**Background**

A brand of 1/8 scale radio-controlled cars sells cars and spares online and needs its own steering servo: standard size, with metal gears. Owners fit it themselves. Returns come mostly from stripped gears, burnt-out motors and damaged leads.

**Goals**

- At 6 V, give 9 kg·cm (0.88 N·m) at stall and turn 60° in 0.16 s.
- Turn at least 80° each way from centre for a 1 to 2 ms pulse, repeated every 20 ms.
- Hold 0.25 N·m for as long as a battery pack lasts.
- Survive a jammed linkage without burning out.
- Survive a tug on the lead.
- Let the owner change gears with a small screwdriver and no soldering.

**Constraints**

- Volume is 100,000 a year. Cost matters a good deal: this is a spare at the lower end of the middle price range.
- Mass is at most 70 g, and height at most 48 mm from floor to shaft end.
- Apart from its mounting ears and lead, the body stays within 42 × 21 mm in plan, above and below the car's tray. The tray is relieved for the lead at the end nearest the shaft.
- Four screws hold it on a 49 × 10 mm pattern, each in a rubber sleeve with a 4.5 mm neck. The shaft stands about 10 mm from the pattern's middle, toward the lead.
- The shaft takes the common 25-tooth, 5.9 mm horn and its M3 screw. The shortest horn is 20 mm.
- The lead plugs onto three 0.64 mm square receiver pins at 2.54 mm, with the supply in the middle.
- Dust and splashes reach the servo, and crashes knock back through the linkage.

---

**A narrow window for the ratio**

I start from the two ratings, because together they nearly fix the drive. Sixty degrees in 0.16 s is 375°/s, or 62.5 rpm. The stall torque of 0.88 N·m puts 44 N on a 20 mm horn, and the shaft has to take that sideways as well.

A brushed motor with a 16 mm can fits the 21 mm width with room for walls. It costs far less than a brushless one with its extra electronics. I take one that stalls at 5.8 mN·m, or about 5.5 behind the lead and the bridge, and runs at about 13,450 rpm with a greased train on it. If the gears pass on 75% of the torque, the ratio must be at least 0.88 / (0.0055 × 0.75) = 213. For speed it may be at most 13,450 / 62.5 = 215. I choose 215, knowing that this leaves almost no margin.

Three meshes would need about 6:1 each, so 66 teeth against 11. At module 0.5, which the last mesh needs for strength, that wheel is 33 mm across. Even at module 0.3 it is about 20 mm and leaves no room for walls. Four meshes fit: 11:50, 11:53, 11:36 and 11:33. Eleven teeth would be undercut at a 20° pressure angle, so the pinions take a profile shift of +0.4.

**Folding the train over the motor**

In a straight line, the four centre distances add up to 9.15 + 9.6 + 9.6 + 11.2 = 39.6 mm. With the motor's radius at one end and the output gear's at the other, that is 56 mm in a 42 mm body. So the train doubles back. Gears 1 and 3 share a centre pin, and gear 2 runs on an outer pin almost directly above the motor. Motor and output are then only 20.4 mm apart.

The fold has a price: the outer pin wants to stand where the motor pinion is. I put a moulded cap over that pinion and press the pin 3.2 mm deep into the boss on top. Gear 2 becomes a hat, hollow underneath, that turns around the cap and boss.

The last mesh carries 0.88 N·m / 8.4 mm = 105 N. Over a 4.5 mm face at module 0.5 that is 47 MPa, or about 170 MPa at the root with a factor of 3.6 for tooth form and notch. The third wheel carries about 43 N on 2.28 mm at module 0.4, which comes to the same. Half-hard brass yields at about 300 MPa, so it takes a stall in bending; repeated stalls are to be tested. It is also quick to cut, so the wheels are brass. The three pinions on the pins are quenched and tempered 42CrMo4, since each of their teeth works three to five times as often as a wheel's. The motor pinion sees only about 3 N and stays brass.

The two flat wheels are blanked from strip, while the hat and the output gear are turned from bar. All are then hobbed. Each steel pinion is toothed from end to end, and its tips are turned down over a short spigot. These stubs bite into the wheel's bore, so the joint has no key; its grip at stall is to be tested.

**Holding the shaft**

The output gear runs between two bearings 8.15 mm apart, centre to centre. The horn's 44 N acts about 13 mm above the lower one, and the tooth force is about 113 N along the line of action. In the worst directions the upper bearing sees about 85 N and the lower 126 N. Plain bores at a friction coefficient of 0.15 would cost 0.15 × (85 × 3 + 126 × 2.5) = 86 N·mm, a tenth of the stall torque that I can't spare. I use ball bearings: 6 × 10 × 3 mm above and 5 × 9 × 2.5 mm below, with static ratings of about 220 and 170 N. An open upper bearing would be 0.5 mm narrower, but would let dust and splashes in round the shaft. So that one has rubber seals, and grease fills its slip fit on the shaft.

The lower bearing sits inside the output gear, on a post of the gear deck. The post is hollow, so the potentiometer's shaft can pass up into a slot in the gear and read the output directly. Bending at the post's shoulder is 126 N × 1.25 mm / 10.2 mm³ = 15 MPa. Moist glass-filled nylon breaks at about 100 MPa, so it carries that even with a factor of 3 for the sharp corner, and I don't pay for an aluminium middle case. Its life when warm needs a test.

The outer rings are pressed in on the bench and the inner rings slide on. No pressing force goes through the balls, and the cover lifts off by hand.

A 2 mm hardened pin in the output gear meets two lugs in the top cover at 100° each way. Stall torque puts 0.88 N·m / 6.1 mm = 144 N on it. Commands end at 90°, so only a fault or a crash gets that far.

**Three shells and what lies under the deck**

At this volume the shells are moulded, in PA6-GF30. The motor and potentiometer enter the middle case from below and the gears from above, with the deck between them. A two-part case would need the deck as a separate plate, and one more fit between the gear seats. The upper joint has 0.02 mm of play a side, because it lines up the upper bearing and the upper pin bushes with the deck. The lower joint locates no gears and has 0.1 mm.

The board lies flat under the motor, soldered straight to its tags, with 2 mm below it for the chips. Ledges in the bottom cover hold it against rests in the middle case. Three thin wires with a slack loop run up to the potentiometer. The lead leaves through a soft grommet, squeezed in a notch, and two stops behind the board's end take a pull. Its contacts are rated 3 A against 1.5 A at stall.

If the shaft stands still under full drive for 2 s, the controller cuts the bridge and tries again after 10 s. Each try puts in 6 V × 1.5 A × 2 s = 18 J.

**Going together and coming apart**

The lower pin bush, outer pin, motor and potentiometer go into the middle case first, then the wired board. The centre pin, gear 1, gear 2, the output gear and gear 3 follow from above, in that order, because each overlaps one before it. The top cover slides over the shaft, the bottom cover closes round the grommet, and four 2 × 28 mm screws from below clamp all three shells. For a gear change the same screws come out and the top cover lifts off. The board stays on the motor.

**Against the brief**

- Stall torque: 5.5 mN·m × 215 × 0.75 = 0.88 N·m. Not shown: the 75% is an estimate, and there is no margin even before the drag of the upper bearing's seals. To be tested; a shortfall calls for a stronger motor.
- Speed: 13,450 / 215 = 62.6 rpm, or 0.16 s for 60° at full speed. Missed from rest, as the run-up comes on top. How much faster the motor must be has to be worked out, then tested.
- Travel: met, 90° each way against 80°.
- Holding 0.25 N·m: the drive is rated for 0.29 N·m, with about 0.5 A and 1 W of heat. The case is plastic and sheds heat poorly, so this is to be tested.
- Jammed linkage: repeated tries average 18 J / 12 s = 1.5 W, above the 1 W of the continuous rating. The pause must grow from 10 s to at least 16 s, and the heat then be tested.
- Tug on the lead: to be tested. The solder joints carry whatever the grommet doesn't hold.
- Gear change: met for the output gear and the three gears on pins, whose spares are sold with their pressed parts fitted; missed for the motor pinion, which is pressed onto a motor that is soldered to the board. That spare is sold as a middle case with lower pin bush, outer pin, motor, pinion, board, potentiometer, and lead with grommet already fitted and soldered; it will cost a good part of a new servo, and the brand has yet to say whether that will do. The screws form their threads in nylon, so they won't stand endless refitting.
- Mass: met, about 60 g of 70.
- Height: met, 43 mm of 48.
- Plan: met, 41 × 20.4 mm at the widest, within 42 × 21.
- Mounting, horn and plug: met. The ears have 4.6 mm holes on 49 × 10 mm, and the shaft stands 10.1 mm from the middle. It ends in a 25-tooth, 5.9 mm spline tapped M3, and the plug takes 0.64 mm pins at 2.54 mm, supply in the middle.
- Dust and splashes: missed for splashes. Laps, grommet and grease slow dust, and the upper bearing's seals guard the shaft, but nothing seals the case joints. Before release, both joints must get seals, which the model that follows lacks. Room for the upper one's is still to be shown, as the top cover's wall is 1.1 mm thick there and clears the output gear by only about 0.2 mm. The lower one's has to be worked out too, as that lap bears on only 0.3 mm of wall and breaks off at the grommet. All the seals must then be tested with dust and splashes, and the bearing's for their drag on a stall torque and a speed that have no margin.
- Crash knocks: to be tested. Nothing in the train slips, so the teeth take the blow. Its size must be measured on the car, and a servo saver added if they can't take it.
- Cost: not costed. Parts and assembly must be priced at 100,000 a year before release.

Two more points remain. I estimate 850 MPa of flank pressure in the last two meshes at stall and 740 MPa in the second, all above the brass's first yield, so those flanks may wear out under repeated stalls. This stays open: the output gear, third wheel and hat must change to a harder metal, such as tempered steel, and every mesh's pressure be worked out again. The backlash that lets the train tolerate moulded seats adds up to an estimated 1.3° at the output, or about 0.5 mm at a 20 mm horn.

design.py (build123d, millimetres) builds the pieces and their assembly, and ends with product, the parts list, where each made piece names the folder of its shop programs. Its other words: bodies: what moves as one, the first standing still; joins: how the copies of a body hold; joints: a tree, each at 0 in the pose drawn; stops: copies that meet at the end of a range; couples: gears, screws, belts and cables; cables: drawn only; order: each copy with the way it comes from, and how far; show: about six seconds of the product at work; yearly: how many are made in a year; spec: the ratings, loads, sizes and flows of such a product; drives: what moves each axis. Part 1 of 2:

FILE: design.py
"""Standard-size metal-gear steering servo: 9 kg cm and 0.16 s per 60 degrees at 6 V."""
import math

from build123d import *


# ---- Case. The three shells are drawn at their heights above the floor.
CASE_L, CASE_W, CORNER_R = 41, 20.4, 1.5  # at the lower seam, where the case is widest
WALL, DRAFT, STEP_DRAFT = 1.2, 0.5, 2
LOWER_SEAM, UPPER_SEAM, SHOULDER = 5.2, 26, 34.5
LAP_H, UPPER_SKIRT, LOWER_SKIRT = 0.8, 0.6, 0.8  # half laps that locate the shells
UPPER_LAP_PLAY, LOWER_LAP_PLAY = 0.02, 0.1  # a side; the upper lap lines up the gears' seats, and is fitted in the tool
BASE_INSET, BASE_WALL, BASE_DRAFT, BASE_EDGE_R = 0.25, 1.4, 1, 1
SCREW_X, SCREW_Y = 17.8, 7.5
SCREW_D, SCREW_L, SCREW_HEAD_D, SCREW_SEAT = 2, 28, 3.2, 3.6
SCREW_HOLE_D, SCREW_PILOT_D, SCREW_WELL_D = 2.2, 1.7, 3.4
BASE_POST_R, MIDDLE_POST_R, TOP_POST_R, ROOT_R = 2.5, 2.1, 1.8, 0.3

# ---- Top cover
TOP_WALL, EDGE_R, SMALL_EDGE_R, FINE_EDGE_R = 1.1, 0.5, 0.25, 0.1
BROW_W, BROW_H = 0.3, 0.4  # the step round the shoulder
EAR_SPAN, EAR_W, EAR_T, EAR_R = 54.6, 19, 2.5, 1.8
MOUNT_X, MOUNT_Y, MOUNT_D, MOUNT_SLOT = 49, 10, 4.6, 2.8  # standard servo mount, 49 x 10
RIB_T, RIB_H, RIB_END = 1.2, 1.6, 26.8
HOOD_TOP, HOOD_W, HOOD_END, TOWER_D = 36.5, 18.2, -14.8, 19.6
PAD_TOP, PAD_END, PAD_BUMP_D, PAD_BLEND_R = 36.8, -2.1, 4.6, 0.6
BLISTER_X, BLISTER_D, BLISTER_H = -12.3, 10, 0.7
RING_D, RING_TOP, NOSE_D, NOSE_TOP = 13.6, 38.5, 11.2, 39.1
LABEL_X, LABEL_L, LABEL_W, LABEL_R, LABEL_T = -8.1, 10.4, 15.8, 1, 0.1

# ---- Gear train, 215 : 1. Each mesh is (module, pinion's teeth, wheel's teeth, centre distance, wheel's backlash)
# The two slow meshes are spread, so that their brass wheels keep full teeth: about 170 MPa at the roots at stall
# Backlash, tip clearance and the bores' play allow for moulded seats that lie 0.1 closer than drawn
MESH_1, MESH_2 = (0.3, 11, 50, 9.15, 0.06), (0.3, 11, 53, 9.6, 0.06)
MESH_3, MESH_4 = (0.4, 11, 36, 9.6, 0.04), (0.5, 11, 33, 11.2, 0.04)
PRESSURE_ANGLE, PINION_SHIFT, PINION_BACKLASH = 20, 0.4, 0.02
WHEEL_D_MAX = 17.4  # the output gear's tips are turned down to clear the cover


def involute(angle):
    return math.tan(angle) - angle


def centres(mesh):
    return mesh[3]


def ratio(mesh):
    return mesh[2] / mesh[1]


def pinion_cut(mesh):
    """Module, teeth, shift and backlash."""
    return mesh[0], mesh[1], PINION_SHIFT, PINION_BACKLASH


def wheel_cut(mesh):
    """Module, teeth, shift and backlash. The wheel takes the shift that the centre distance leaves."""
    module, pinion_teeth, wheel_teeth, distance, backlash = mesh
    alpha, mean_teeth = math.radians(PRESSURE_ANGLE), (pinion_teeth + wheel_teeth) / 2
    working = math.acos(module * mean_teeth * math.cos(alpha) / distance)
    return module, wheel_teeth, round((involute(working) - involute(alpha)) * mean_teeth / math.tan(alpha) - PINION_SHIFT, 2), backlash


def tip_d(cut):
    return min(cut[0] * (cut[1] + 2 + 2 * cut[2]), WHEEL_D_MAX)


def pinion_d(mesh):
    return tip_d(pinion_cut(mesh))


def wheel_d(mesh):
    return tip_d(wheel_cut(mesh))


OUTPUT_X = 10.1
CENTRE_X = OUTPUT_X - centres(MESH_4)
OUTER_X = CENTRE_X - centres(MESH_3)
MOTOR_X = CENTRE_X - centres(MESH_1)
COMMAND, TRAVEL = 90, 100  # each way: what the pulse can command, and to the stops

LEAD_IN, FINE_LEAD_IN = 0.3, 0.15  # the finer one where the wall or the length has no room for more
PIN_D, GEAR_BORE, PIN_TOP, CENTRE_PIN_L, OUTER_PIN_L = 2, 2.03, 35.8, 13.8, 9.8  # ISO 3096 needle rollers; the bores still run free once the wheels are pressed on
PIN_ROOM_D, END_PLAY = 2.2, 0.2  # each pin, and the gears on it, have this much play between deck and cover
BUSH_D, BUSH_L, BUSH_BORE, BUSH_BOSS_D, BUSH_SEAT_D = 3.6, 1.3, 2.01, 6, 3.56  # the bushes' knurl stands 0.1 higher, and bites into the seats
BUSH_Z, DECK_BUSH_TOP, BUSH_PROUD = 34.5, 23.5, 0.1
SPIGOT_GRIP, FIRST_SPIGOT_GRIP = 0.06, 0.04  # the spigots' stub teeth bite into the wheels, less on the thin-walled first pinion
WHEEL_1_Z, WHEEL_1_T, WHEEL_1_BORE = 23.65, 0.91, 3.5
WHEEL_2_Z, WHEEL_2_T, WHEEL_2_BORE = 25.1, 1.3, 4.5
HAT_D, HAT_H, HAT_ROOM_D, HAT_CROWN, HAT_CHAMFER = 10, 6.4, 7.5, 2.1, 0.3
WHEEL_3_Z, WHEEL_3_T, WHEEL_3_BORE = 32.05, 2.28, 6
PINION_1_Z, PINION_1_L = 23.55, 3.3
PINION_2_Z, PINION_2_L = 29.3, 5.1
PINION_3_Z, PINION_3_L = 26.95, 7.5
MOTOR_PINION_Z, MOTOR_PINION_L, MOTOR_PINION_BORE, KNURL_D = 22.8, 2.1, 1.5, 1.58  # the shaft's knurl bites into the drilled bore

# ---- Output gear and its bearings
OUTPUT_Z, OUTPUT_FACE, HEIGHT = 27, 4.5, 43
SPLINE_TEETH, SPLINE_D, SPLINE_ROOT_D, SPLINE_L, SPLINE_CHAMFER = 25, 5.9, 5.4, 3.2, 0.3  # 25T servo horn spline
SPLINE_LAND = 0.1  # at tip and root: a 90 degree V serration, with tooth and gap alike at half depth
HORN_THREAD, HORN_THREAD_L, HORN_DRILL, HORN_DRILL_L = 3, 6, 2.5, 7.6  # M3 x 6 horn screw
UPPER_BEARING, UPPER_BEARING_Z = (6, 10, 3), 34.9  # MR106-2RS, whose rubber seals close the shaft: bore, outside, width
LOWER_BEARING = (5, 9, 2.5)  # open MR95
# Each outer ring is pressed home on the bench and each inner ring slides on, so that no pressing goes through the balls
BRASS_GRIP, PLASTIC_GRIP, SHAFT_SLIP, POST_SLIP = 0.006, 0.04, 0.01, 0.02  # on the diameter
SHAFT_D, RECESS_D = UPPER_BEARING[0] - SHAFT_SLIP, LOWER_BEARING[1] - BRASS_GRIP
SEAT_D, JOURNAL_D = UPPER_BEARING[1] - PLASTIC_GRIP, LOWER_BEARING[0] - POST_SLIP
SEAT_BOSS_D, SEAT_BOSS_Z, OUTPUT_END_PLAY = 12.4, 34.8, 0.15
NECK_TOP = UPPER_BEARING_Z - OUTPUT_END_PLAY
RING_T, RELIEF_H, SHAFT_PLAY = 0.5, 0.3, 0.3  # bearing rings, and the room that keeps shoulders off the other ring
NECK_D, SLOT_L, SLOT_W, SLOT_DEPTH = 6.7, 4.4, 1.81, 2.6
STOP_R, STOP_PIN_D, STOP_PIN_L, STOP_PIN_Z, STOP_PIN_BAND_D = 6.1, 2, 8, 26.4, 2.04  # solid ISO 8742 pin; its grooves grip above the bearing's seat
LUG_T, LUG_Z, LUG_INNER, LUG_CORE_D, LUG_CORE_R, LUG_CUP = 3.4, 31.9, 5.3, 1.4, 7.4, 0.25

# ---- Gear deck of the middle case
DECK_Z, DECK_TOP, RIM_WALL = 22, 23.3, 1.5
CAP_D, CAP_TOP, CAP_ROOM_TOP, CAP_BOSS_D, CAP_BOSS_TOP, GEAR_GAP = 7, 26.4, 25.2, 4.2, PINION_2_Z - END_PLAY / 2, 0.15
PINION_ROOM_D, PIN_SEAT_D = 4.6, 1.98  # the outer pin is pressed into the cap's boss
CENTRE_PAD_D = 7  # under the centre pin's bush; it runs into the potentiometer's boss
POST_D, POST_RIB_T, POST_TOP = 5.9, 1, OUTPUT_Z + LOWER_BEARING[2] - 0.1
PARTITION_T, PARTITION_Z, REST_X, REST_T, REST_Y = 1.2, 11, 9, 1, 7.2
SLACK = 0.2  # room that the mouldings' scatter can't close

# ---- Motor, potentiometer and board
MOTOR_D, MOTOR_L, MOTOR_Z, MOTOR_SHAFT_D = 16, 17, 21.3, 1.5
MOTOR_NOSE_D, MOTOR_NOSE_H, MOTOR_TAIL_D, MOTOR_TAIL_H, MOTOR_PLAY = 5, 1.3, 4, 1, 0.02  # the nose's pilot sets the first mesh
MOTOR_SCREW_Y, MOTOR_SCREW_D, MOTOR_SCREW_L, MOTOR_SCREW_HOLE, MOTOR_THREAD_L = 5.5, 1.6, 4, 1.8, 2.5
ARMATURE_D, ARMATURE_L, ARMATURE_Z, COMMUTATOR_D, COMMUTATOR_L = 11, 10, -13, 3.6, 2
MOTOR_TAG_Y, MOTOR_TAG, MOTOR_TAG_HOLE = 5.5, (1.2, 0.3, 1.8), 1.5
TAG_SEAT_D, TAG_SEAT_H = 2.6, 0.3  # plastic seats round the tags keep the board's copper off the can
POT_W, POT_H, POT_PILOT_D, POT_PILOT_H, POT_SHAFT_D, POT_FLATS, POT_PLAY = 9.5, 5, 4.2, 1, 3, 1.8, 0.1
POT_TAG_Y, POT_TAG_PITCH, POT_TAG = 3.6, 2.5, (0.9, 0.3, 2.5)
POT_SCREW_X, POT_SCREW_D, POT_SCREW_L, POT_SCREW_HEAD_D, POT_SCREW_PILOT, POT_BOSS_D = 6.3, 1.7, 4, 4.4, 1.45, 3.4
BOARD_FROM, BOARD_TO, BOARD_W, BOARD_T, BOARD_CORNER, BOARD_HOLE_D = -16, 14.5, 16.4, 0.8, 3, 4.6
BOARD_Z = MOTOR_Z - MOTOR_L - TAG_SEAT_H - BOARD_T
LEDGE_XS, LEAD_PAD_X, LEAD_PAD_PITCH, POT_PAD_X, POT_PAD_Y, POT_PAD_PITCH = (-6, REST_X), 13, 2.2, OUTPUT_X, 6.2, 2
LEAD_HOLE_D, POT_HOLE_D = 0.8, 0.7
BOARD_STOP_Y, BOARD_STOP_L, BOARD_STOP_PLAY = 6.2, 2, 0.1

# ---- Grommet, lead and plug
WIRE_D, POT_WIRE_D, LEAD_Z = 1.4, 0.8, 3.85
LOOP_Y, LOOP_R = -4, 2.4  # the potentiometer's wires have a loop of slack
NOTCH = (5.6, 2.7)  # squeezes the grommet's neck onto the lead
GROMMET_BORE = (4, 1.2)  # under the ribbon's size, so that the whole length grips it
GROMMET_NECK, GROMMET_FLANGE, GROMMET_ROOT, GROMMET_TIP = (5.9, 3), (7.4, 3.8), (6.2, 3.1), (5.5, 2.7)  # wide, high
GROMMET_FLANGE_T, GROMMET_INNER_T, GROMMET_END, GROMMET_R = 1.4, 0.9, 26.4, 0.6
GROMMET_NECK_L = BASE_WALL + 0.1
PLUG_L, PLUG_W, PLUG_T, PLUG_PITCH, PLUG_HEEL, PLUG_STEP = 14.2, 7.9, 2.7, 2.54, 4.8, 0.15  # JR servo plug for 0.64 square pins
CONTACT_W, CONTACT_L, CONTACT_BOX_L, CONTACT_X, LATCH_X = 1.6, 11.5, 5, 1.8, 8.2
PLUG_AT, PLUG_TURN, PLUG_RISE, PLUG_ROLL = (86, -14, 10), -48, 48, -26
# The lead is folded into a hank and wrapped round itself. Rows: x, y, z of the red wire, and the ribbon's roll about x.
LEAD_FOLDS = [(30, 0.5, 6, 14), (34.5, 0.9, 8.8, 32), (41, -0.4, 9.1, 45), (46.5, -2.4, 8.2, 55), (52, -4, 7, 57), (62.5, -4.7, 6.5, 57),
              (72, -5.8, 6.3, 102), (80, -7, 6.3, 147), (84.5, -7.2, 6.4, 147), (86.8, -6.1, 4.6, 147), (84.8, -5, 2.9, 147), (80, -5.3, 3.8, 147),
              (72, -4.4, 6.2, 102), (62.5, -3.5, 7.4, 57), (56, -3.3, 7.6, 57), (51.5, -2.2, 8.4, 57), (49.5, -0.1, 9.9, 57), (52, 1.5, 11.1, 57),
              (56.5, 0.4, 10.4, 57), (63, -1.8, 8.7, 57), (71, -2.7, 8, 57), (80, -2.6, 7.4, 57), (87, -4.1, 5.7, 57), (90.8, -7, 3.3, 57),
              (89.5, -9.6, 2.1, 57), (85, -10.2, 2, 57), (80.5, -8, 1.7, 30)]
WRAP_X, WRAP_Y, WRAP_Z, WRAP_R, WRAP_PITCH, WRAP_SWEEP, WRAP_SLACK = 77.4, -5.3, 5.7, 4.9, 4.7, 900, 1.1
LEAD_TAIL = [(61.5, -7.9, 10.6, 265), (57, -7.7, 8.8, 215), (51, -7.5, 8.2, 200), (47.5, -7.7, 7.8, 190), (45.8, -7.8, 6, 190), (48.5, -8.2, 4.2, 200),
             (54.5, -8.1, 4, 225), (63, -7.4, 4.3, 237), (72, -7.7, 4.3, 237), (79, -9, 5, 230)]

CORNERS = [(sx, sy) for sx in (-1, 1) for sy in (-1, 1)]
SCREWS = [(sx * SCREW_X, sy * SCREW_Y) for sx, sy in CORNERS]
MOTOR_SCREWS = [(MOTOR_X, s * MOTOR_SCREW_Y) for s in (-1, 1)]
POT_SCREWS = [(OUTPUT_X + s * POT_SCREW_X, 0) for s in (-1, 1)]
FROM_BASE = (Align.CENTER, Align.CENTER, Align.MIN)
FROM_TOP = (Align.CENTER, Align.CENTER, Align.MAX)


def slope(height, angle=DRAFT):
    return height * math.tan(math.radians(angle))


def level(z):
    return Plane.XY.offset(z)


UPPER_INSET = slope(UPPER_SEAM - LOWER_SEAM)
END_WALL_X = CASE_L / 2 - BASE_INSET


def outline(z, inset=0.0):
    """The case's plan at height z, inset from its widest size."""
    with BuildSketch(level(z)) as plan:
        RectangleRounded(CASE_L - 2 * inset, CASE_W - 2 * inset, max(CORNER_R - inset, 0.5))
    return plan.sketch


def room(z, inset, post_r):
    """The plan of a shell's hollow, with a screw post in each corner."""
    with BuildSketch(level(z)) as plan:
        Rectangle(CASE_L - 2 * inset, CASE_W - 2 * inset)
        with Locations([(sx * (SCREW_X + post_r), sy * (SCREW_Y + post_r)) for sx, sy in CORNERS]):
            RectangleRounded(4 * post_r, 4 * post_r, post_r, mode=Mode.SUBTRACT)
        on_wall = [v for v in plan.vertices() if abs(v.X) > CASE_L / 2 - inset - 0.01 or abs(v.Y) > CASE_W / 2 - inset - 0.01]
        fillet(on_wall, 0.4)
    return plan.sketch


def discs(z, d, places):
    with BuildSketch(level(z)) as plan:
        with Locations(places):
            Circle(d / 2)
    return plan.sketch


def slabs(z, length, width, places):
    with BuildSketch(level(z)) as plan:
        with Locations(places):
            Rectangle(length, width)
    return plan.sketch


def drafted(plan, amount, angle=DRAFT):
    """A level plan extruded up or down, narrowing by the mould's draft as it goes."""
    wires = [face.outer_wire() for face in plan.faces()]
    ends = [wire.offset_2d(-slope(abs(amount), angle), kind=Kind.INTERSECTION).translate((0, 0, amount)) for wire in wires]
    return [Solid.make_loft(pair, ruled=True) for pair in zip(wires, ends)]


def hollow(plan, amount, angle=DRAFT):
    """A drafted pocket whose floor runs into its walls with a radius."""
    pocket, = drafted(plan, amount, angle)
    floor = pocket.faces().sort_by(Axis.Z)[-1 if amount > 0 else 0]
    return pocket.fillet(ROOT_R, floor.edges())


def mouth(d, x, z, way, size=LEAD_IN):
    """The lead-in of a bore on the centre line that runs from z up (way 1) or down (way -1)."""
    return Solid.make_cone(d / 2 + size, d / 2, size, Plane((x, 0, z), x_dir=(1, 0, 0), z_dir=(0, 0, way)))


def foot_blend(d, x, z, r=SMALL_EDGE_R):
    """The blend at the foot of a round step of diameter d that stands on the centre line."""
    with BuildPart(mode=Mode.PRIVATE) as blend:
        with Locations((x, 0, z)):
            Cylinder(d / 2 + r - 0.02, r, align=FROM_BASE)
        with Locations((x, 0, z + r)):
            Torus(d / 2 + r - 0.02, r, mode=Mode.SUBTRACT)
    return blend.part


def rim_at(part, z):
    """The outer edges of the flat faces that look up or down at height z."""
    faces = [f for f in part.faces().filter_by(Plane.XY) if abs(f.center().Z - z) < 1e-4]
    return [e for f in faces for e in f.outer_wire().edges()]


def teeth(z, cut):
    """Involute teeth at height z, the first one on +X."""
    module, count, shift, backlash = cut
    pitch_r, alpha = module * count / 2, math.radians(PRESSURE_ANGLE)
    base_r, tip_r, root_r = pitch_r * math.cos(alpha), tip_d(cut) / 2, pitch_r - module * (1.25 - shift)
    thick = module * (math.pi / 2 + 2 * shift * math.tan(alpha)) - backlash

    def flank(r, tooth, side):
        roll = math.acos(min(base_r / r, 1))
        a = 2 * math.pi * tooth / count + side * (thick / 2 / pitch_r + involute(alpha) - involute(roll))
        return r * math.cos(a), r * math.sin(a)

    start_r = max(base_r, root_r)
    radii = (start_r, (start_r + tip_r) / 2, tip_r)
    edges = []
    for k in range(count):
        for side in (-1, 1):
            edges.append(Edge.make_three_point_arc(*(flank(r, k, side) for r in radii)))
            if start_r > root_r:
                edges.append(Edge.make_line(flank(root_r, k, side), flank(start_r, k, side)))
        edges.append(Edge.make_three_point_arc(*(flank(tip_r, k, side) for side in (-1, 0, 1))))
        edges.append(Edge.make_three_point_arc(flank(root_r, k, 1), flank(root_r, k + 0.5, 0), flank(root_r, k + 1, -1)))
    with BuildSketch(level(z)) as plan:
        make_face(edges)
    return plan.sketch


def half_section(points):
    """A turned piece's half section, from (radius, z) points."""
    with BuildSketch(Plane.XZ) as section:
        with BuildLine():
            Polyline(points, close=True)
        make_face()
    return section.sketch


def bore_points(d, z0, z1, lead):
    """The side of a bore in a half section, from its top down, with a lead-in at both mouths."""
    return [(d / 2 + lead, z1), (d / 2, z1 - lead), (d / 2, z0 + lead), (d / 2 + lead, z0)]


# ---------------------------------------------------------------- shells
def make_top_cover():
    ear_top, lap_top = UPPER_SEAM + EAR_T, UPPER_SEAM + LAP_H
    ceiling, hood_ceiling = SHOULDER - WALL, HOOD_TOP - WALL
    seat_top = UPPER_BEARING_Z + UPPER_BEARING[2]
    brow_z, brow_inset = SHOULDER - BROW_H, slope(SHOULDER - LOWER_SEAM) + BROW_W
    with BuildPart() as cover:
        add(drafted(outline(UPPER_SEAM, UPPER_INSET), brow_z - UPPER_SEAM))
        fillet(rim_at(cover, brow_z), FINE_EDGE_R)
        add(drafted(outline(brow_z, brow_inset), BROW_H, STEP_DRAFT))
        fillet(rim_at(cover, SHOULDER), FINE_EDGE_R)

        # Hood over the gears, with its round tower
        with BuildSketch(level(SHOULDER - EDGE_R)) as hood:
            with Locations(((HOOD_END + OUTPUT_X) / 2, 0)):
                RectangleRounded(OUTPUT_X - HOOD_END, HOOD_W, EDGE_R)
            with Locations((OUTPUT_X, 0)):
                Circle(TOWER_D / 2)
            fillet([v for v in hood.vertices() if v.X > PAD_END and abs(abs(v.Y) - HOOD_W / 2) < 0.01], 2)
        extrude(amount=HOOD_TOP - SHOULDER + EDGE_R, taper=STEP_DRAFT)
        fillet(rim_at(cover, HOOD_TOP), SMALL_EDGE_R)
        add(foot_blend(TOWER_D, OUTPUT_X, SHOULDER) & drafted(outline(SHOULDER, brow_inset + 2 * FINE_EDGE_R), EDGE_R)[0])

        # Label pad with the bump over the centre pin, and the blister at the motor's end
        with BuildSketch(level(HOOD_TOP - EDGE_R), mode=Mode.PRIVATE) as pad:
            with Locations(((HOOD_END + 0.12 + PAD_END) / 2, 0)):
                RectangleRounded(PAD_END - HOOD_END - 0.12, HOOD_W - 0.24, EDGE_R)
            with Locations((PAD_END, 0)):
                Circle(PAD_BUMP_D / 2)
            fillet([v for v in pad.vertices() if abs(abs(v.Y) - PAD_BUMP_D / 2) < 0.01], PAD_BLEND_R)
        add(drafted(pad.sketch, PAD_TOP - HOOD_TOP + EDGE_R, STEP_DRAFT))
        fillet(rim_at(cover, PAD_TOP), 0.15)
        blister, = drafted(discs(SHOULDER, BLISTER_D, [(BLISTER_X, 0)]), BLISTER_H, STEP_DRAFT)
        add([blister.fillet(SMALL_EDGE_R, rim_at(blister, SHOULDER + BLISTER_H)), foot_blend(BLISTER_D, BLISTER_X, SHOULDER)])

        # Two steps round the shaft
        add(drafted(discs(HOOD_TOP, RING_D, [(OUTPUT_X, 0)]), RING_TOP - HOOD_TOP, STEP_DRAFT))
        fillet(rim_at(cover, RING_TOP), SMALL_EDGE_R)
        add(drafted(discs(RING_TOP, NOSE_D, [(OUTPUT_X, 0)]), NOSE_TOP - RING_TOP, STEP_DRAFT))
        fillet(rim_at(cover, NOSE_TOP), SMALL_EDGE_R)
        add([foot_blend(RING_D, OUTPUT_X, HOOD_TOP), foot_blend(NOSE_D, OUTPUT_X, RING_TOP)])

        # Mounting ears, each with two open holes and a wedge rib
        with BuildSketch(level(UPPER_SEAM), mode=Mode.PRIVATE) as ears:
            RectangleRounded(EAR_SPAN, EAR_W, EAR_R)
            with GridLocations(MOUNT_X, MOUNT_Y, 2, 2):
                Circle(MOUNT_D / 2, mode=Mode.SUBTRACT)
            with GridLocations(EAR_SPAN, MOUNT_Y, 2, 2):
                Rectangle(EAR_SPAN - MOUNT_X, MOUNT_SLOT, mode=Mode.SUBTRACT)
        add(drafted(ears.sketch, EAR_T))
        fillet([e for e in rim_at(cover, ear_top) if abs(e.center().X) > CASE_L / 2], SMALL_EDGE_R)
        with BuildSketch(Plane.XZ):
            for s in (-1, 1):
                root = s * (CASE_L / 2 - EDGE_R)
                with BuildLine():
                    Polyline((root, ear_top), (s * RIB_END, ear_top), (root, ear_top + RIB_H), close=True)
                make_face()
        extrude(amount=RIB_T / 2, both=True)

        # Gear room, under the shoulder and under the hood. Two cored lugs end the stop pin's track, each with a cup that fits the pin
        lug_l = CASE_W / 2 - LUG_INNER
        at_stop = {s: Pos(OUTPUT_X, 0) * Rot(0, 0, s * TRAVEL) for s in (-1, 1)}
        behind_pin = [place * Pos(0, s * ((STOP_PIN_D + LUG_T) / 2 - LUG_CUP)) for s, place in at_stop.items()]
        with BuildSketch(level(HOOD_TOP), mode=Mode.PRIVATE) as lug_plan:
            with Locations([place * Pos(LUG_INNER + lug_l / 2, 0) for place in behind_pin]):
                Rectangle(lug_l, LUG_T)
            with Locations([place * Pos(STOP_R, 0) for place in at_stop.values()]):
                Circle(STOP_PIN_D / 2 - slope(HOOD_TOP - STOP_PIN_Z - STOP_PIN_L), mode=Mode.SUBTRACT)
            with Locations((CENTRE_X, 0)):
                Circle(wheel_d(MESH_3) / 2 + RELIEF_H, mode=Mode.SUBTRACT)
        lugs = drafted(lug_plan.sketch, LUG_Z - HOOD_TOP)
        add(drafted(outline(UPPER_SEAM, UPPER_INSET + UPPER_SKIRT), LAP_H), mode=Mode.SUBTRACT)
        add(hollow(room(lap_top, UPPER_INSET + TOP_WALL, TOP_POST_R), ceiling - lap_top).cut(*lugs), mode=Mode.SUBTRACT)
        with BuildSketch(level(ceiling), mode=Mode.PRIVATE) as hood_room:
            with Locations(((HOOD_END + WALL + OUTPUT_X) / 2, 0)):
                RectangleRounded(OUTPUT_X - HOOD_END - WALL, HOOD_W - 2 * TOP_WALL, 1)
            with Locations((OUTPUT_X, 0)):
                Circle(TOWER_D / 2 - 1.3)
        add(hollow(hood_room.sketch, hood_ceiling - ceiling).cut(*lugs), mode=Mode.SUBTRACT)
        extrude(discs(LUG_Z, LUG_CORE_D, [place * Pos(LUG_CORE_R, 0) for place in behind_pin]), hood_ceiling - LUG_Z, mode=Mode.SUBTRACT)

        # Seats of two pin bushes and of the upper bearing
        pins = [(CENTRE_X, 0), (OUTER_X, 0)]
        add(drafted(discs(hood_ceiling, BUSH_BOSS_D, pins), BUSH_Z + BUSH_PROUD - hood_ceiling, STEP_DRAFT))
        add(drafted(discs(hood_ceiling, SEAT_BOSS_D, [(OUTPUT_X, 0)]), SEAT_BOSS_Z - hood_ceiling, STEP_DRAFT))
        extrude(discs(BUSH_Z, BUSH_SEAT_D, pins), BUSH_L, mode=Mode.SUBTRACT)
        extrude(discs(BUSH_Z, PIN_ROOM_D, pins), PIN_TOP + END_PLAY - BUSH_Z, mode=Mode.SUBTRACT)
        extrude(discs(SEAT_BOSS_Z, SEAT_D, [(OUTPUT_X, 0)]), seat_top - SEAT_BOSS_Z, mode=Mode.SUBTRACT)
        add([mouth(BUSH_SEAT_D, x, BUSH_Z + BUSH_PROUD, 1, FINE_LEAD_IN) for x, _ in pins], mode=Mode.SUBTRACT)
        add(mouth(SEAT_D, OUTPUT_X, SEAT_BOSS_Z, 1), mode=Mode.SUBTRACT)
        with Locations((OUTPUT_X, 0, hood_ceiling)):
            Cylinder(UPPER_BEARING[1] / 2 - RING_T, seat_top + RELIEF_H - hood_ceiling, align=FROM_BASE, mode=Mode.SUBTRACT)
            Cylinder((UPPER_BEARING[0] + SHAFT_PLAY) / 2, NOSE_TOP - hood_ceiling, align=FROM_BASE, mode=Mode.SUBTRACT)

        # Pilot holes of the case screws
        with Locations([(x, y, lap_top) for x, y in SCREWS]):
            Cylinder(SCREW_PILOT_D / 2, SCREW_SEAT + SCREW_L + 1 - lap_top, align=FROM_BASE, mode=Mode.SUBTRACT)
            Cone(SCREW_D / 2, SCREW_PILOT_D / 2, 0.3, align=FROM_BASE, mode=Mode.SUBTRACT)
    return cover.part


def make_middle_case():
    lap_top, rebate_top = UPPER_SEAM + LAP_H, LOWER_SEAM + LAP_H
    pot_z, board_top = DECK_Z - POT_H, BOARD_Z + BOARD_T
    output, centre, inner_w = [(OUTPUT_X, 0)], [(CENTRE_X, 0)], CASE_W - 2 * UPPER_INSET - WALL
    with BuildPart() as case:
        add(drafted(outline(LOWER_SEAM), UPPER_SEAM - LOWER_SEAM))
        add(drafted(outline(UPPER_SEAM, UPPER_INSET + UPPER_SKIRT + UPPER_LAP_PLAY), LAP_H))
        chamfer(rim_at(case, lap_top), LEAD_IN)

        # The gear deck parts the gear room above from the motor's room below
        add(drafted(outline(LOWER_SEAM, LOWER_SKIRT), LAP_H), mode=Mode.SUBTRACT)
        add(hollow(room(rebate_top, WALL, MIDDLE_POST_R), DECK_Z - rebate_top), mode=Mode.SUBTRACT)
        add(hollow(room(lap_top, UPPER_INSET + RIM_WALL, TOP_POST_R + 0.1), DECK_TOP - lap_top), mode=Mode.SUBTRACT)
        extrude(discs(WHEEL_2_Z - 2 * SLACK, wheel_d(MESH_2) + 2 * SLACK, [(OUTER_X, 0)]), lap_top - WHEEL_2_Z + 2 * SLACK, mode=Mode.SUBTRACT)

        # Cap over the motor pinion: it carries the outer pin, and is open toward gear 1
        for d, top in ((CAP_D, CAP_TOP), (CAP_BOSS_D, CAP_BOSS_TOP)):
            with BuildSketch(level(DECK_TOP), mode=Mode.PRIVATE) as cap:
                with Locations((OUTER_X, 0)):
                    Circle(d / 2)
                with Locations((CENTRE_X, 0)):
                    Circle(wheel_d(MESH_1) / 2 + GEAR_GAP, mode=Mode.SUBTRACT)
            add(drafted(cap.sketch, top - DECK_TOP))
        extrude(discs(DECK_TOP, BUSH_BOSS_D, centre), DECK_BUSH_TOP - BUSH_PROUD - DECK_TOP)

        # Post of the lower bearing, braced by three ribs
        add(drafted(discs(DECK_TOP, POST_D + 0.1, output), OUTPUT_Z - DECK_TOP))
        extrude(discs(OUTPUT_Z, JOURNAL_D, output), POST_TOP - OUTPUT_Z)
        chamfer([e for e in rim_at(case, POST_TOP) if e.center().X > CENTRE_X], LEAD_IN)
        add(drafted(slabs(DECK_TOP, POST_RIB_T, inner_w, output), UPPER_SEAM - 0.1 - DECK_TOP))
        rib_l = CASE_L / 2 - UPPER_INSET - WALL + 0.2 - OUTPUT_X
        add(drafted(slabs(DECK_TOP, rib_l, POST_RIB_T, [(OUTPUT_X + rib_l / 2, 0)]), UPPER_SEAM - 0.1 - DECK_TOP))

        # Under the deck: the motor's seat, its partition, and the boss of the centre pin
        with BuildSketch(level(DECK_Z), mode=Mode.PRIVATE) as seat:
            with Locations((MOTOR_X, 0)):
                Circle(CAP_D / 2)
                SlotCenterToCenter(2 * MOTOR_SCREW_Y, 2.5 * MOTOR_SCREW_D, rotation=90)
            with Locations((CENTRE_X, 0)):
                Circle(CENTRE_PAD_D / 2)
        add(drafted(seat.sketch, MOTOR_Z - DECK_Z))
        partition_x = MOTOR_X + (MOTOR_D + PARTITION_T) / 2 + SLACK
        add(drafted(slabs(DECK_Z, PARTITION_T, inner_w, [(partition_x, 0)]), PARTITION_Z - DECK_Z))

        # Cradle and screw bosses of the potentiometer, short of its back so that the heads clamp it; two rests for the board
        with BuildSketch(level(DECK_Z), mode=Mode.PRIVATE) as cradle:
            with Locations(POT_SCREWS):
                Circle(POT_BOSS_D / 2)
            with Locations([(OUTPUT_X, s * (POT_W + POT_PLAY + REST_T) / 2) for s in (-1, 1)]):
                Rectangle(POT_W / 2, REST_T)
            with Locations(output):
                Rectangle(POT_W + POT_PLAY, POT_W + POT_PLAY, mode=Mode.SUBTRACT)
        add(drafted(cradle.sketch, SLACK - POT_H))
        rest_w = inner_w / 2 - REST_Y
        add(drafted(slabs(DECK_Z, REST_T + 0.2, rest_w, [(REST_X, s * (REST_Y + rest_w / 2)) for s in (-1, 1)]), rebate_top - DECK_Z))
        add(drafted(slabs(rebate_top, REST_T - 0.1, 1, [(REST_X, s * (REST_Y + 0.7)) for s in (-1, 1)]), board_top - rebate_top))

        # Holes
        with Locations((MOTOR_X, 0, MOTOR_Z)):
            Cone(PINION_ROOM_D / 2 + 0.04, PINION_ROOM_D / 2, CAP_ROOM_TOP - MOTOR_Z, align=FROM_BASE, mode=Mode.SUBTRACT)
            Cylinder((MOTOR_NOSE_D + MOTOR_PLAY) / 2, MOTOR_NOSE_H + 0.1, align=FROM_BASE, mode=Mode.SUBTRACT)
        add(mouth(MOTOR_NOSE_D + MOTOR_PLAY, MOTOR_X, MOTOR_Z, 1), mode=Mode.SUBTRACT)
        extrude(discs(MOTOR_Z, MOTOR_SCREW_HOLE, MOTOR_SCREWS), DECK_TOP - MOTOR_Z, mode=Mode.SUBTRACT)
        extrude(discs(DECK_BUSH_TOP, BUSH_SEAT_D, centre), -BUSH_L, mode=Mode.SUBTRACT)
        extrude(discs(DECK_BUSH_TOP, PIN_ROOM_D, centre), PIN_TOP - CENTRE_PIN_L - DECK_BUSH_TOP, mode=Mode.SUBTRACT)
        extrude(discs(CAP_BOSS_TOP, PIN_SEAT_D, [(OUTER_X, 0)]), PIN_TOP - OUTER_PIN_L - CAP_BOSS_TOP, mode=Mode.SUBTRACT)
        add([mouth(BUSH_SEAT_D, CENTRE_X, DECK_BUSH_TOP - BUSH_PROUD, -1, FINE_LEAD_IN), mouth(PIN_SEAT_D, OUTER_X, CAP_BOSS_TOP, -1, FINE_LEAD_IN)], mode=Mode.SUBTRACT)
        extrude(discs(DECK_Z, POT_PILOT_D + POT_PLAY, output), POT_PILOT_H + 0.1, mode=Mode.SUBTRACT)
        add(mouth(POT_PILOT_D + POT_PLAY, OUTPUT_X, DECK_Z, 1), mode=Mode.SUBTRACT)
        add(drafted(discs(DECK_Z, POT_SHAFT_D + POT_PLAY + 0.15, output), OUTPUT_Z + LOWER_BEARING[2] - DECK_Z), mode=Mode.SUBTRACT)
        extrude(discs(pot_z, POT_SCREW_PILOT, POT_SCREWS), POT_H, mode=Mode.SUBTRACT)
        with Locations([(x, y, rebate_top) for x, y in SCREWS]):
            Cone(SCREW_HOLE_D / 2 + slope(lap_top - rebate_top), SCREW_HOLE_D / 2, lap_top - rebate_top, align=FROM_BASE, mode=Mode.SUBTRACT)
    return case.part


def grommet_notch():
    with BuildSketch(Plane.YZ.offset(END_WALL_X - 1.5 * BASE_WALL)) as notch:
        with Locations((0, LEAD_Z - NOTCH[1] / 2)):
            RectangleRounded(NOTCH[0], 2 * NOTCH[1], GROMMET_R, align=(Align.CENTER, Align.MIN))
    return notch.sketch


def make_bottom_cover():
    lap_top = LOWER_SEAM + LAP_H
    with BuildPart() as cover:
        add(drafted(outline(LOWER_SEAM, BASE_INSET), -LOWER_SEAM, BASE_DRAFT))
        fillet(rim_at(cover, 0), BASE_EDGE_R)
        add(drafted(outline(LOWER_SEAM, LOWER_SKIRT + LOWER_LAP_PLAY), LAP_H))
        add(hollow(room(lap_top, BASE_INSET + BASE_WALL, BASE_POST_R), WALL - lap_top, BASE_DRAFT), mode=Mode.SUBTRACT)

        # Four ledges hold the board against the middle case's rests, and two stops behind its end take a pull on the lead
        ledge_w = CASE_W / 2 - BASE_INSET - WALL / 2 - REST_Y
        add(drafted(slabs(WALL, REST_T, ledge_w, [(x, s * (REST_Y + ledge_w / 2)) for x in LEDGE_XS for s in (-1, 1)]), BOARD_Z - WALL))
        stop_x, stop_top = BOARD_TO + BOARD_STOP_PLAY, BOARD_Z + BOARD_T + SLACK
        for s in (-1, 1):
            with BuildSketch(Plane.XZ.offset(s * BOARD_STOP_Y)):
                with BuildLine():
                    Polyline((stop_x, WALL), (stop_x + BOARD_STOP_L, WALL), (stop_x + BOARD_STOP_L, stop_top), (stop_x + LEAD_IN, stop_top),
                             (stop_x, stop_top - LEAD_IN), close=True)
                make_face()
            extrude(amount=REST_T / 2, both=True)

        # Notch for the grommet's neck
        extrude(grommet_notch(), 2 * BASE_WALL, mode=Mode.SUBTRACT)

        # Sunk screw holes
        with Locations(SCREWS):
            Cone(SCREW_WELL_D / 2 + slope(SCREW_SEAT), SCREW_WELL_D / 2, SCREW_SEAT, align=FROM_BASE, mode=Mode.SUBTRACT)
            Cylinder(SCREW_HOLE_D / 2, lap_top, align=FROM_BASE, mode=Mode.SUBTRACT)
    return cover.part


def make_label():
    with BuildPart() as label:
        with BuildSketch():
            RectangleRounded(LABEL_L, LABEL_W, LABEL_R)
        extrude(amount=LABEL_T)
    return label.part


def grommet_section(x, size):
    with BuildSketch(Plane.YZ.offset(x)) as section:
        RectangleRounded(*size, GROMMET_R)
    return section.sketch


def make_grommet():
    """Drawn along the lead, with the end wall's outside at x = 0."""
    with BuildPart() as grommet:
        extrude(grommet_section(-GROMMET_NECK_L, GROMMET_FLANGE), -GROMMET_INNER_T)
        extrude(grommet_section(-GROMMET_NECK_L, GROMMET_NECK), GROMMET_NECK_L + BASE_INSET)
        extrude(grommet_section(BASE_INSET, GROMMET_FLANGE), GROMMET_FLANGE_T)
        loft([grommet_section(BASE_INSET + GROMMET_FLANGE_T, GROMMET_ROOT), grommet_section(GROMMET_END - END_WALL_X, GROMMET_TIP)])
        fillet(grommet.faces().sort_by(Axis.X)[-1].edges(), SMALL_EDGE_R)
        with BuildSketch(Plane.YZ):
            SlotOverall(*GROMMET_BORE)
        extrude(amount=GROMMET_END - END_WALL_X, both=True, mode=Mode.SUBTRACT)
    return grommet.part


# ---------------------------------------------------------------- gears
OUTPUT_L = HEIGHT - OUTPUT_Z
RECESS_DEPTH = LOWER_BEARING[2] + RELIEF_H


def serration():
    """The corners of the spline's section: straight flanks, with a land at each tip and root."""
    pitch, corners = 360 / SPLINE_TEETH, []
    tip, root = (math.degrees(SPLINE_LAND / d) for d in (SPLINE_D, SPLINE_ROOT_D))
    for k in range(SPLINE_TEETH):
        for d, angle in ((SPLINE_ROOT_D, root - pitch / 2), (SPLINE_D, -tip), (SPLINE_D, tip), (SPLINE_ROOT_D, pitch / 2 - root)):
            corners.append(tuple(Vector(d / 2, 0).rotate(Axis.Z, k * pitch + angle))[:2])
    return corners


def make_output_gear():
    seat_z, spline_z = NECK_TOP - OUTPUT_Z, OUTPUT_L - SPLINE_L
    shaft_r, spline_r, recess_r = SHAFT_D / 2, SPLINE_D / 2, RECESS_D / 2
    drill_r, drill_z, relief_r = HORN_DRILL / 2, OUTPUT_L - HORN_DRILL_L, LOWER_BEARING[1] / 2 - RING_T
    with BuildPart() as gear:
        extrude(teeth(0, wheel_cut(MESH_4)), OUTPUT_FACE)
        extrude(discs(OUTPUT_FACE, NECK_D, [(0, 0)]), seat_z - OUTPUT_FACE)
        revolve(half_section([(0, seat_z), (shaft_r, seat_z), (shaft_r, spline_z - LEAD_IN), (spline_r + 0.01, spline_z), (0, spline_z)]), Axis.Z)
        with BuildSketch(level(spline_z)):
            Polygon(*serration(), align=None)
        extrude(amount=SPLINE_L)
        revolve(half_section([(spline_r - SPLINE_CHAMFER, OUTPUT_L), (shaft_r, OUTPUT_L), (shaft_r, OUTPUT_L - SPLINE_CHAMFER - shaft_r + spline_r)]), Axis.Z, mode=Mode.SUBTRACT)
        # Tapped hole for the horn screw
        revolve(half_section([(0, OUTPUT_L), (HORN_THREAD / 2 + 0.1, OUTPUT_L), (HORN_THREAD / 2, OUTPUT_L - 0.1), (HORN_THREAD / 2, OUTPUT_L - HORN_THREAD_L),
                              (drill_r, OUTPUT_L - HORN_THREAD_L), (drill_r, drill_z), (0, drill_z - slope(drill_r, 31))]), Axis.Z, mode=Mode.SUBTRACT)
        # Seat of the lower bearing, slot for the potentiometer's shaft, hole for the stop pin
        revolve(half_section([(0, 0), (recess_r + FINE_LEAD_IN, 0), (recess_r, FINE_LEAD_IN), (recess_r, LOWER_BEARING[2]), (relief_r, LOWER_BEARING[2]),
                              (relief_r, RECESS_DEPTH), (0, RECESS_DEPTH)]), Axis.Z, mode=Mode.SUBTRACT)
        with BuildSketch(level(RECESS_DEPTH)):
            SlotOverall(SLOT_L, SLOT_W)
        extrude(amount=SLOT_DEPTH, mode=Mode.SUBTRACT)
        extrude(discs(0, STOP_PIN_D, [(STOP_R, 0)]), OUTPUT_FACE, mode=Mode.SUBTRACT)
    return gear.part


def flat_wheel(mesh, thickness, bore, lead):
    """The pinion is pressed in from above."""
    with BuildPart() as wheel:
        extrude(teeth(0, wheel_cut(mesh)), thickness)
        Hole(bore / 2)
        add(mouth(bore, 0, thickness, -1, lead), mode=Mode.SUBTRACT)
    return wheel.part


def make_first_wheel():
    return flat_wheel(MESH_1, WHEEL_1_T, WHEEL_1_BORE, FINE_LEAD_IN)


def make_third_wheel():
    return flat_wheel(MESH_3, WHEEL_3_T, WHEEL_3_BORE, LEAD_IN)


def make_second_wheel():
    """Hat-shaped, to stand over the cap of the motor pinion."""
    with BuildPart() as wheel:
        extrude(teeth(0, wheel_cut(MESH_2)), WHEEL_2_T)
        Cylinder(HAT_D / 2, HAT_H, align=FROM_BASE)
        chamfer(rim_at(wheel, HAT_H), HAT_CHAMFER)
        Cylinder(HAT_ROOM_D / 2, HAT_H - HAT_CROWN, align=FROM_BASE, mode=Mode.SUBTRACT)
        Hole(WHEEL_2_BORE / 2)
        add(mouth(WHEEL_2_BORE, 0, HAT_H, -1, FINE_LEAD_IN), mode=Mode.SUBTRACT)
    return wheel.part


def pinion(mesh, length, bore, lead, spigot=None, on_top=False):
    """Toothed from end to end, with the bore's lead-in at its base. Over the spigot (diameter, length) the tips are turned down to stubs, which bite into the wheel."""
    tip_r = pinion_d(mesh) / 2
    with BuildPart() as gear:
        extrude(teeth(0, pinion_cut(mesh)), length)
        if spigot:
            stub_r, spigot_l = spigot[0] / 2, spigot[1]
            waste = [(stub_r - lead, 0), (tip_r + 1, 0), (tip_r + 1, spigot_l), (stub_r, spigot_l), (stub_r, lead)]
            revolve(half_section([(r, length - z if on_top else z) for r, z in waste]), Axis.Z, mode=Mode.SUBTRACT)
        Hole(bore / 2)
        add(mouth(bore, 0, 0, 1, lead), mode=Mode.SUBTRACT)
    return gear.part


SPIGOT_1 = (WHEEL_1_BORE + FIRST_SPIGOT_GRIP, WHEEL_1_Z + WHEEL_1_T - PINION_1_Z)
SPIGOT_2 = (WHEEL_2_BORE + SPIGOT_GRIP, WHEEL_2_Z + HAT_H - PINION_2_Z)
SPIGOT_3 = (WHEEL_3_BORE + SPIGOT_GRIP, PINION_3_Z + PINION_3_L - WHEEL_3_Z)


def make_motor_pinion():
    return pinion(MESH_1, MOTOR_PINION_L, MOTOR_PINION_BORE, FINE_LEAD_IN)


def make_first_pinion():
    return pinion(MESH_2, PINION_1_L, GEAR_BORE, FINE_LEAD_IN, SPIGOT_1)


def make_second_pinion():
    return pinion(MESH_3, PINION_2_L, GEAR_BORE, LEAD_IN, SPIGOT_2)


def make_third_pinion():
    return pinion(MESH_4, PINION_3_L, GEAR_BORE, LEAD_IN, SPIGOT_3, on_top=True)


def make_pin_bush():
    """The pin enters at its base; its top goes into the seat."""
    with BuildPart() as bush:
        Cylinder(BUSH_D / 2, BUSH_L, align=FROM_BASE)
        chamfer(rim_at(bush, BUSH_L), FINE_LEAD_IN)
        Hole(BUSH_BORE / 2)
        add(mouth(BUSH_BORE, 0, 0, 1), mode=Mode.SUBTRACT)
    return bush.part


def board_plan():
    """The board's corners, seen from its chip side, which faces the bottom cover."""
    half, cut = BOARD_W / 2, BOARD_CORNER
    side = [(BOARD_FROM, half - cut), (BOARD_FROM + cut, half), (BOARD_TO - cut / 2, half), (BOARD_TO, half - cut / 2)]
    return side + [(x, -y) for x, y in reversed(side)]


def make_board():
    with BuildPart() as board:
        with BuildSketch():
            Polygon(*reversed(board_plan()), align=None)
            with Locations((MOTOR_X, 0)):
                Circle(BOARD_HOLE_D / 2, mode=Mode.SUBTRACT)
            with Locations([(MOTOR_X, s * MOTOR_TAG_Y) for s in (-1, 1)]):
                Circle(MOTOR_TAG_HOLE / 2, mode=Mode.SUBTRACT)
            with Locations([(LEAD_PAD_X, k * LEAD_PAD_PITCH) for k in (-1, 0, 1)]):
                Circle(LEAD_HOLE_D / 2, mode=Mode.SUBTRACT)
            with Locations([(POT_PAD_X + k * POT_PAD_PITCH, -POT_PAD_Y) for k in (-1, 0, 1)]):
                Circle(POT_HOLE_D / 2, mode=Mode.SUBTRACT)
        extrude(amount=BOARD_T)
    return board.part


# ---------------------------------------------------------------- bought parts
def make_pin(length):
    with BuildPart() as pin:
        Cylinder(PIN_D / 2, length, align=FROM_BASE)
        chamfer(pin.edges().filter_by(GeomType.CIRCLE), 0.2)
    return pin.part


def make_stop_pin():
    """The ridges of its three grooves are drawn as a plain band over the middle third"""
    with BuildPart() as pin:
        Cylinder(STOP_PIN_D / 2, STOP_PIN_L, align=FROM_BASE)
        chamfer(pin.edges().filter_by(GeomType.CIRCLE), 0.2)
        extrude(discs(STOP_PIN_L / 3, STOP_PIN_BAND_D, [(0, 0)]), STOP_PIN_L / 3)
    return pin.part


def make_inner_ring(size):
    bore, _, width = size
    with BuildPart() as ring:
        revolve(half_section([(bore / 2 + RING_T, 0), (bore / 2 + RING_T, width), *bore_points(bore, 0, width, 0.1)]), Axis.Z)
    return ring.part


def make_outer_ring(size):
    """Its balls, cage and any seals are drawn as a plain web"""
    bore, outside, width = size
    with BuildPart() as ring:
        Cylinder(outside / 2, width, align=FROM_BASE)
        chamfer(ring.edges().filter_by(GeomType.CIRCLE), 0.1)
        Hole(bore / 2 + RING_T + 0.03)
        with Locations((0, 0, 0), (0, 0, width)):
            Cylinder(outside / 2 - RING_T - 0.1, 0.3, mode=Mode.SUBTRACT)
    return ring.part


def make_screw(d, length, head_d, head_h, plain=0.0):
    """Cross-recessed pan head; a long one is plain, at the thread's blank size, under the head."""
    with BuildPart() as screw:
        Cylinder(head_d / 2, head_h, align=FROM_BASE)
        fillet(rim_at(screw, head_h), head_h / 2)
        shank = [(0.42 * d, 0), (0.42 * d, -plain), (d / 2, -plain - 0.2)] if plain else [(d / 2, 0)]
        revolve(half_section([(0, 0), *shank, (d / 2, 0.3 - length), (d / 2 - 0.3, -length), (0, -length)]), Axis.Z)
        with BuildSketch(level(head_h)):
            Rectangle(d, d / 4)
            Rectangle(d / 4, d)
        extrude(amount=-0.7 * head_h, taper=8, mode=Mode.SUBTRACT)
    return screw.part


def make_motor():
    """Can, magnets and brush cap; the front face is at z = 0."""
    with BuildPart() as motor:
        Cylinder(MOTOR_D / 2, MOTOR_L, align=FROM_TOP)
        fillet(rim_at(motor, 0), 0.6)
        Cylinder(MOTOR_NOSE_D / 2, MOTOR_NOSE_H, align=FROM_BASE)
        chamfer(rim_at(motor, MOTOR_NOSE_H), 0.2)
        with Locations((0, 0, -MOTOR_L)):
            Cylinder(MOTOR_TAIL_D / 2, MOTOR_TAIL_H, align=FROM_TOP)
            with GridLocations(0, 2 * MOTOR_TAG_Y, 1, 2):
                Box(*MOTOR_TAG, align=FROM_TOP)
                Cylinder(TAG_SEAT_D / 2, TAG_SEAT_H, align=FROM_TOP)
        with GridLocations(0, 2 * MOTOR_SCREW_Y, 1, 2):
            Cylinder(MOTOR_SCREW_D / 2, MOTOR_THREAD_L, align=FROM_TOP, mode=Mode.SUBTRACT)
        extrude(discs(-MOTOR_L, MOTOR_SHAFT_D + 0.04, [(0, 0)]), MOTOR_L + MOTOR_NOSE_H, mode=Mode.SUBTRACT)
        extrude(discs(ARMATURE_Z - COMMUTATOR_L - 0.1, ARMATURE_D + 0.5, [(0, 0)]), ARMATURE_L + COMMUTATOR_L + 0.2, mode=Mode.SUBTRACT)
    return motor.part


def make_motor_rotor():
    with BuildPart() as rotor:
        extrude(discs(0.1 - MOTOR_L, MOTOR_SHAFT_D, [(0, 0)]), MOTOR_L - 0.1 + MOTOR_PINION_Z + MOTOR_PINION_L - MOTOR_Z)
        chamfer(rotor.edges().filter_by(GeomType.CIRCLE), 0.2)
        extrude(discs(MOTOR_PINION_Z - MOTOR_Z, KNURL_D, [(0, 0)]), MOTOR_PINION_L - 0.4)  # straight knurl for the pinion
        extrude(discs(ARMATURE_Z, ARMATURE_D, [(0, 0)]), ARMATURE_L)
        extrude(discs(ARMATURE_Z, COMMUTATOR_D, [(0, 0)]), -COMMUTATOR_L)
    return rotor.part


def make_potentiometer():
    """The body, with its front face at z = 0 and three solder tags on its back."""
    with BuildPart() as pot:
        with BuildSketch():
            RectangleRounded(POT_W, POT_W, 0.6)
        extrude(amount=-POT_H)
        Cylinder(POT_PILOT_D / 2, POT_PILOT_H, align=FROM_BASE)
        with Locations((0, POT_TAG_Y, -POT_H)):
            with GridLocations(POT_TAG_PITCH, 0, 3, 1):
                Box(*POT_TAG, align=FROM_TOP)
        extrude(discs(1 - POT_H, POT_SHAFT_D + 0.04, [(0, 0)]), POT_H + POT_PILOT_H, mode=Mode.SUBTRACT)
    return pot.part


def make_potentiometer_shaft():
    flats_z = OUTPUT_Z + LOWER_BEARING[2] - DECK_Z
    top = OUTPUT_Z + RECESS_DEPTH + SLOT_DEPTH - 0.3 - DECK_Z
    with BuildPart() as shaft:
        extrude(discs(1.1 - POT_H, POT_SHAFT_D, [(0, 0)]), top + POT_H - 1.1)
        extrude(slabs(flats_z, POT_SHAFT_D, 1, [(0, s * (POT_FLATS + 1) / 2) for s in (-1, 1)]), top - flats_z, mode=Mode.SUBTRACT)
        chamfer(rim_at(shaft, top), 0.3)
    return shaft.part

def make_plug():
    """Three-way housing along x, from the wires' end; its latches lie underneath."""
    ways = [(k * PLUG_PITCH, 0) for k in (-1, 0, 1)]
    cavity = CONTACT_W + 0.1
    with BuildPart() as plug:
        Box(PLUG_L, PLUG_W, PLUG_T, align=(Align.MIN, Align.CENTER, Align.CENTER))
        with Locations((PLUG_HEEL, 0, PLUG_T / 2)):
            Box(PLUG_L, PLUG_W, PLUG_STEP, align=(Align.MIN, Align.CENTER, Align.MAX), mode=Mode.SUBTRACT)
        chamfer([e for e in rim_at(plug, PLUG_T / 2 - PLUG_STEP) if abs(e.center().Y) > 1], 0.35)  # the bevels key the plug
        with BuildSketch(Plane.YZ):
            with Locations(ways):
                Rectangle(cavity, cavity)
        extrude(amount=CONTACT_X + CONTACT_L, mode=Mode.SUBTRACT)
        with BuildSketch(Plane.YZ.offset(PLUG_L)):
            with Locations(ways):
                Rectangle(1.5, 1.5)
        extrude(amount=CONTACT_X + CONTACT_L - PLUG_L, taper=20, mode=Mode.SUBTRACT)
        # A cross groove bares the contacts, and a tongue hooks behind each
        with Locations((LATCH_X + 0.1, 0, -PLUG_T / 2)):
            Box(2, PLUG_W, (PLUG_T - cavity) / 2 + 0.05, align=(Align.MIN, Align.CENTER, Align.MIN), mode=Mode.SUBTRACT)
        with Locations([(LATCH_X + 0.1, y + s * (cavity - 0.2) / 2, -PLUG_T / 2) for y, _ in ways for s in (-1, 1)]):
            Box(4, 0.2, (PLUG_T - cavity) / 2, align=(Align.MAX, Align.CENTER, Align.MIN), mode=Mode.SUBTRACT)
        for y, _ in ways:
            with BuildSketch(Plane.XZ.offset(-y)):
                with BuildLine():
                    Polyline((LATCH_X - 1.5, -cavity / 2), (LATCH_X, -cavity / 2), (LATCH_X, 0.4 - cavity / 2), close=True)
                make_face()
            extrude(amount=0.5, both=True)
    return plug.part


def make_contact():
    """Crimp socket along x: the barrel for the wire, then the box for a 0.64 square pin."""
    with BuildPart() as contact:
        with Locations((CONTACT_L, 0, 0)):
            Box(CONTACT_BOX_L, CONTACT_W, CONTACT_W, align=(Align.MAX, Align.CENTER, Align.CENTER))
        with BuildSketch(Plane.YZ):
            Circle(CONTACT_W / 2)
        extrude(amount=2)
        with BuildSketch(Plane.YZ.offset(2)):
            with Locations((0, 0.15)):
                RectangleRounded(1.2, 1, 0.4)
        extrude(amount=CONTACT_L - CONTACT_BOX_L - 2)
        with Locations((CONTACT_L, 0, 0)):
            Box(CONTACT_BOX_L - 0.5, 0.64, 0.64, align=(Align.MAX, Align.CENTER, Align.CENTER), mode=Mode.SUBTRACT)
    return contact.part


PLUG_PLACE = Pos(PLUG_AT) * Rot(0, 0, PLUG_TURN) * Rot(0, -PLUG_RISE, 0) * Rot(PLUG_ROLL, 0, 0)
FLIP = Rot(180, 0, 0)


# ---------------------------------------------------------------- wires
def ribbon():
    """The lead between grommet and plug: the red wire's points, each with the way to the brown wire."""
    def rolled(rows):
        return [(Vector(x, y, z), Vector(0, -1, 0).rotate(Axis.X, -roll)) for x, y, z, roll in rows]

    wraps = []
    for angle in range(45, WRAP_SWEEP + 1, 45):
        radius = WRAP_R + WRAP_SLACK * min(max(angle - 720, 0) / 135, 1)
        wraps.append((Vector(WRAP_X - WRAP_PITCH * angle / 360, WRAP_Y, WRAP_Z) + Vector(0, 0, -radius).rotate(Axis.X, angle), Vector(1, 0, 0)))
    return rolled(LEAD_FOLDS) + wraps + rolled(LEAD_TAIL)


def heading(before, here, after):
    a, b = here - before, after - here
    return (a * (b.length / a.length) + b * (a.length / b.length)).normalized()


def lead_wire(side, colour):
    """From its hole in the board, through the grommet, to its contact. side: 1 brown, 0 red, -1 orange."""
    plug, along = Plane(PLUG_PLACE), Vector(1, 0, 0)
    start = [*(Vector(x, -side * LEAD_PAD_PITCH, BOARD_Z + BOARD_T + WIRE_D / 2) for x in (LEAD_PAD_X, LEAD_PAD_X + LEAD_HOLE_D / 2)),
             *(Vector(x, -side * WIRE_D, LEAD_Z) for x in (END_WALL_X - GROMMET_NECK_L - GROMMET_INNER_T, GROMMET_END))]
    end = [plug.from_local_coords((x, side * PLUG_PITCH, 0)) for x in (-0.5, CONTACT_X)]
    middle = [Vector(GROMMET_END, 0, LEAD_Z), *(point for point, _ in ribbon()), plug.origin]
    free = []
    for k, (point, across) in enumerate(ribbon()):
        way = heading(*middle[k:k + 3])
        free.append(point + (across - way * across.dot(way)).normalized() * (side * WIRE_D))
    run = [start[-1], *free, end[0]]
    through = [*((p, along) for p in start), *((p, heading(*run[k:k + 3])) for k, p in enumerate(free)), *((p, plug.x_dir) for p in end)]
    return {"d": WIRE_D, "finish": colour, "through": [["case", list(p), list(way)] for p, way in through]}


def feedback_wire(k, colour):
    """From a tag of the potentiometer to its hole in the board, by a loop that lets the board be lifted out."""
    tag_x, pad_x = OUTPUT_X + k * POT_TAG_PITCH, POT_PAD_X + k * POT_PAD_PITCH
    high = DECK_Z - POT_H - POT_TAG[2] + POT_WIRE_D
    low = high - 2 * LOOP_R
    out, down, back = [0, -1, 0], [0, 0, -1], [0, 1, 0]
    through = [([tag_x, POT_TAG_Y - POT_TAG[1] / 2, high], out), ([tag_x, LOOP_Y, high], out), ([tag_x, LOOP_Y - LOOP_R, high - LOOP_R], down),
               ([tag_x, LOOP_Y, low], back), ([pad_x, POT_PAD_Y - LOOP_R, low], back), ([pad_x, POT_PAD_Y, low - LOOP_R], down),
               ([pad_x, POT_PAD_Y, BOARD_Z + BOARD_T], down)]
    return {"d": POT_WIRE_D, "finish": colour, "through": [["case", point, way] for point, way in through]}
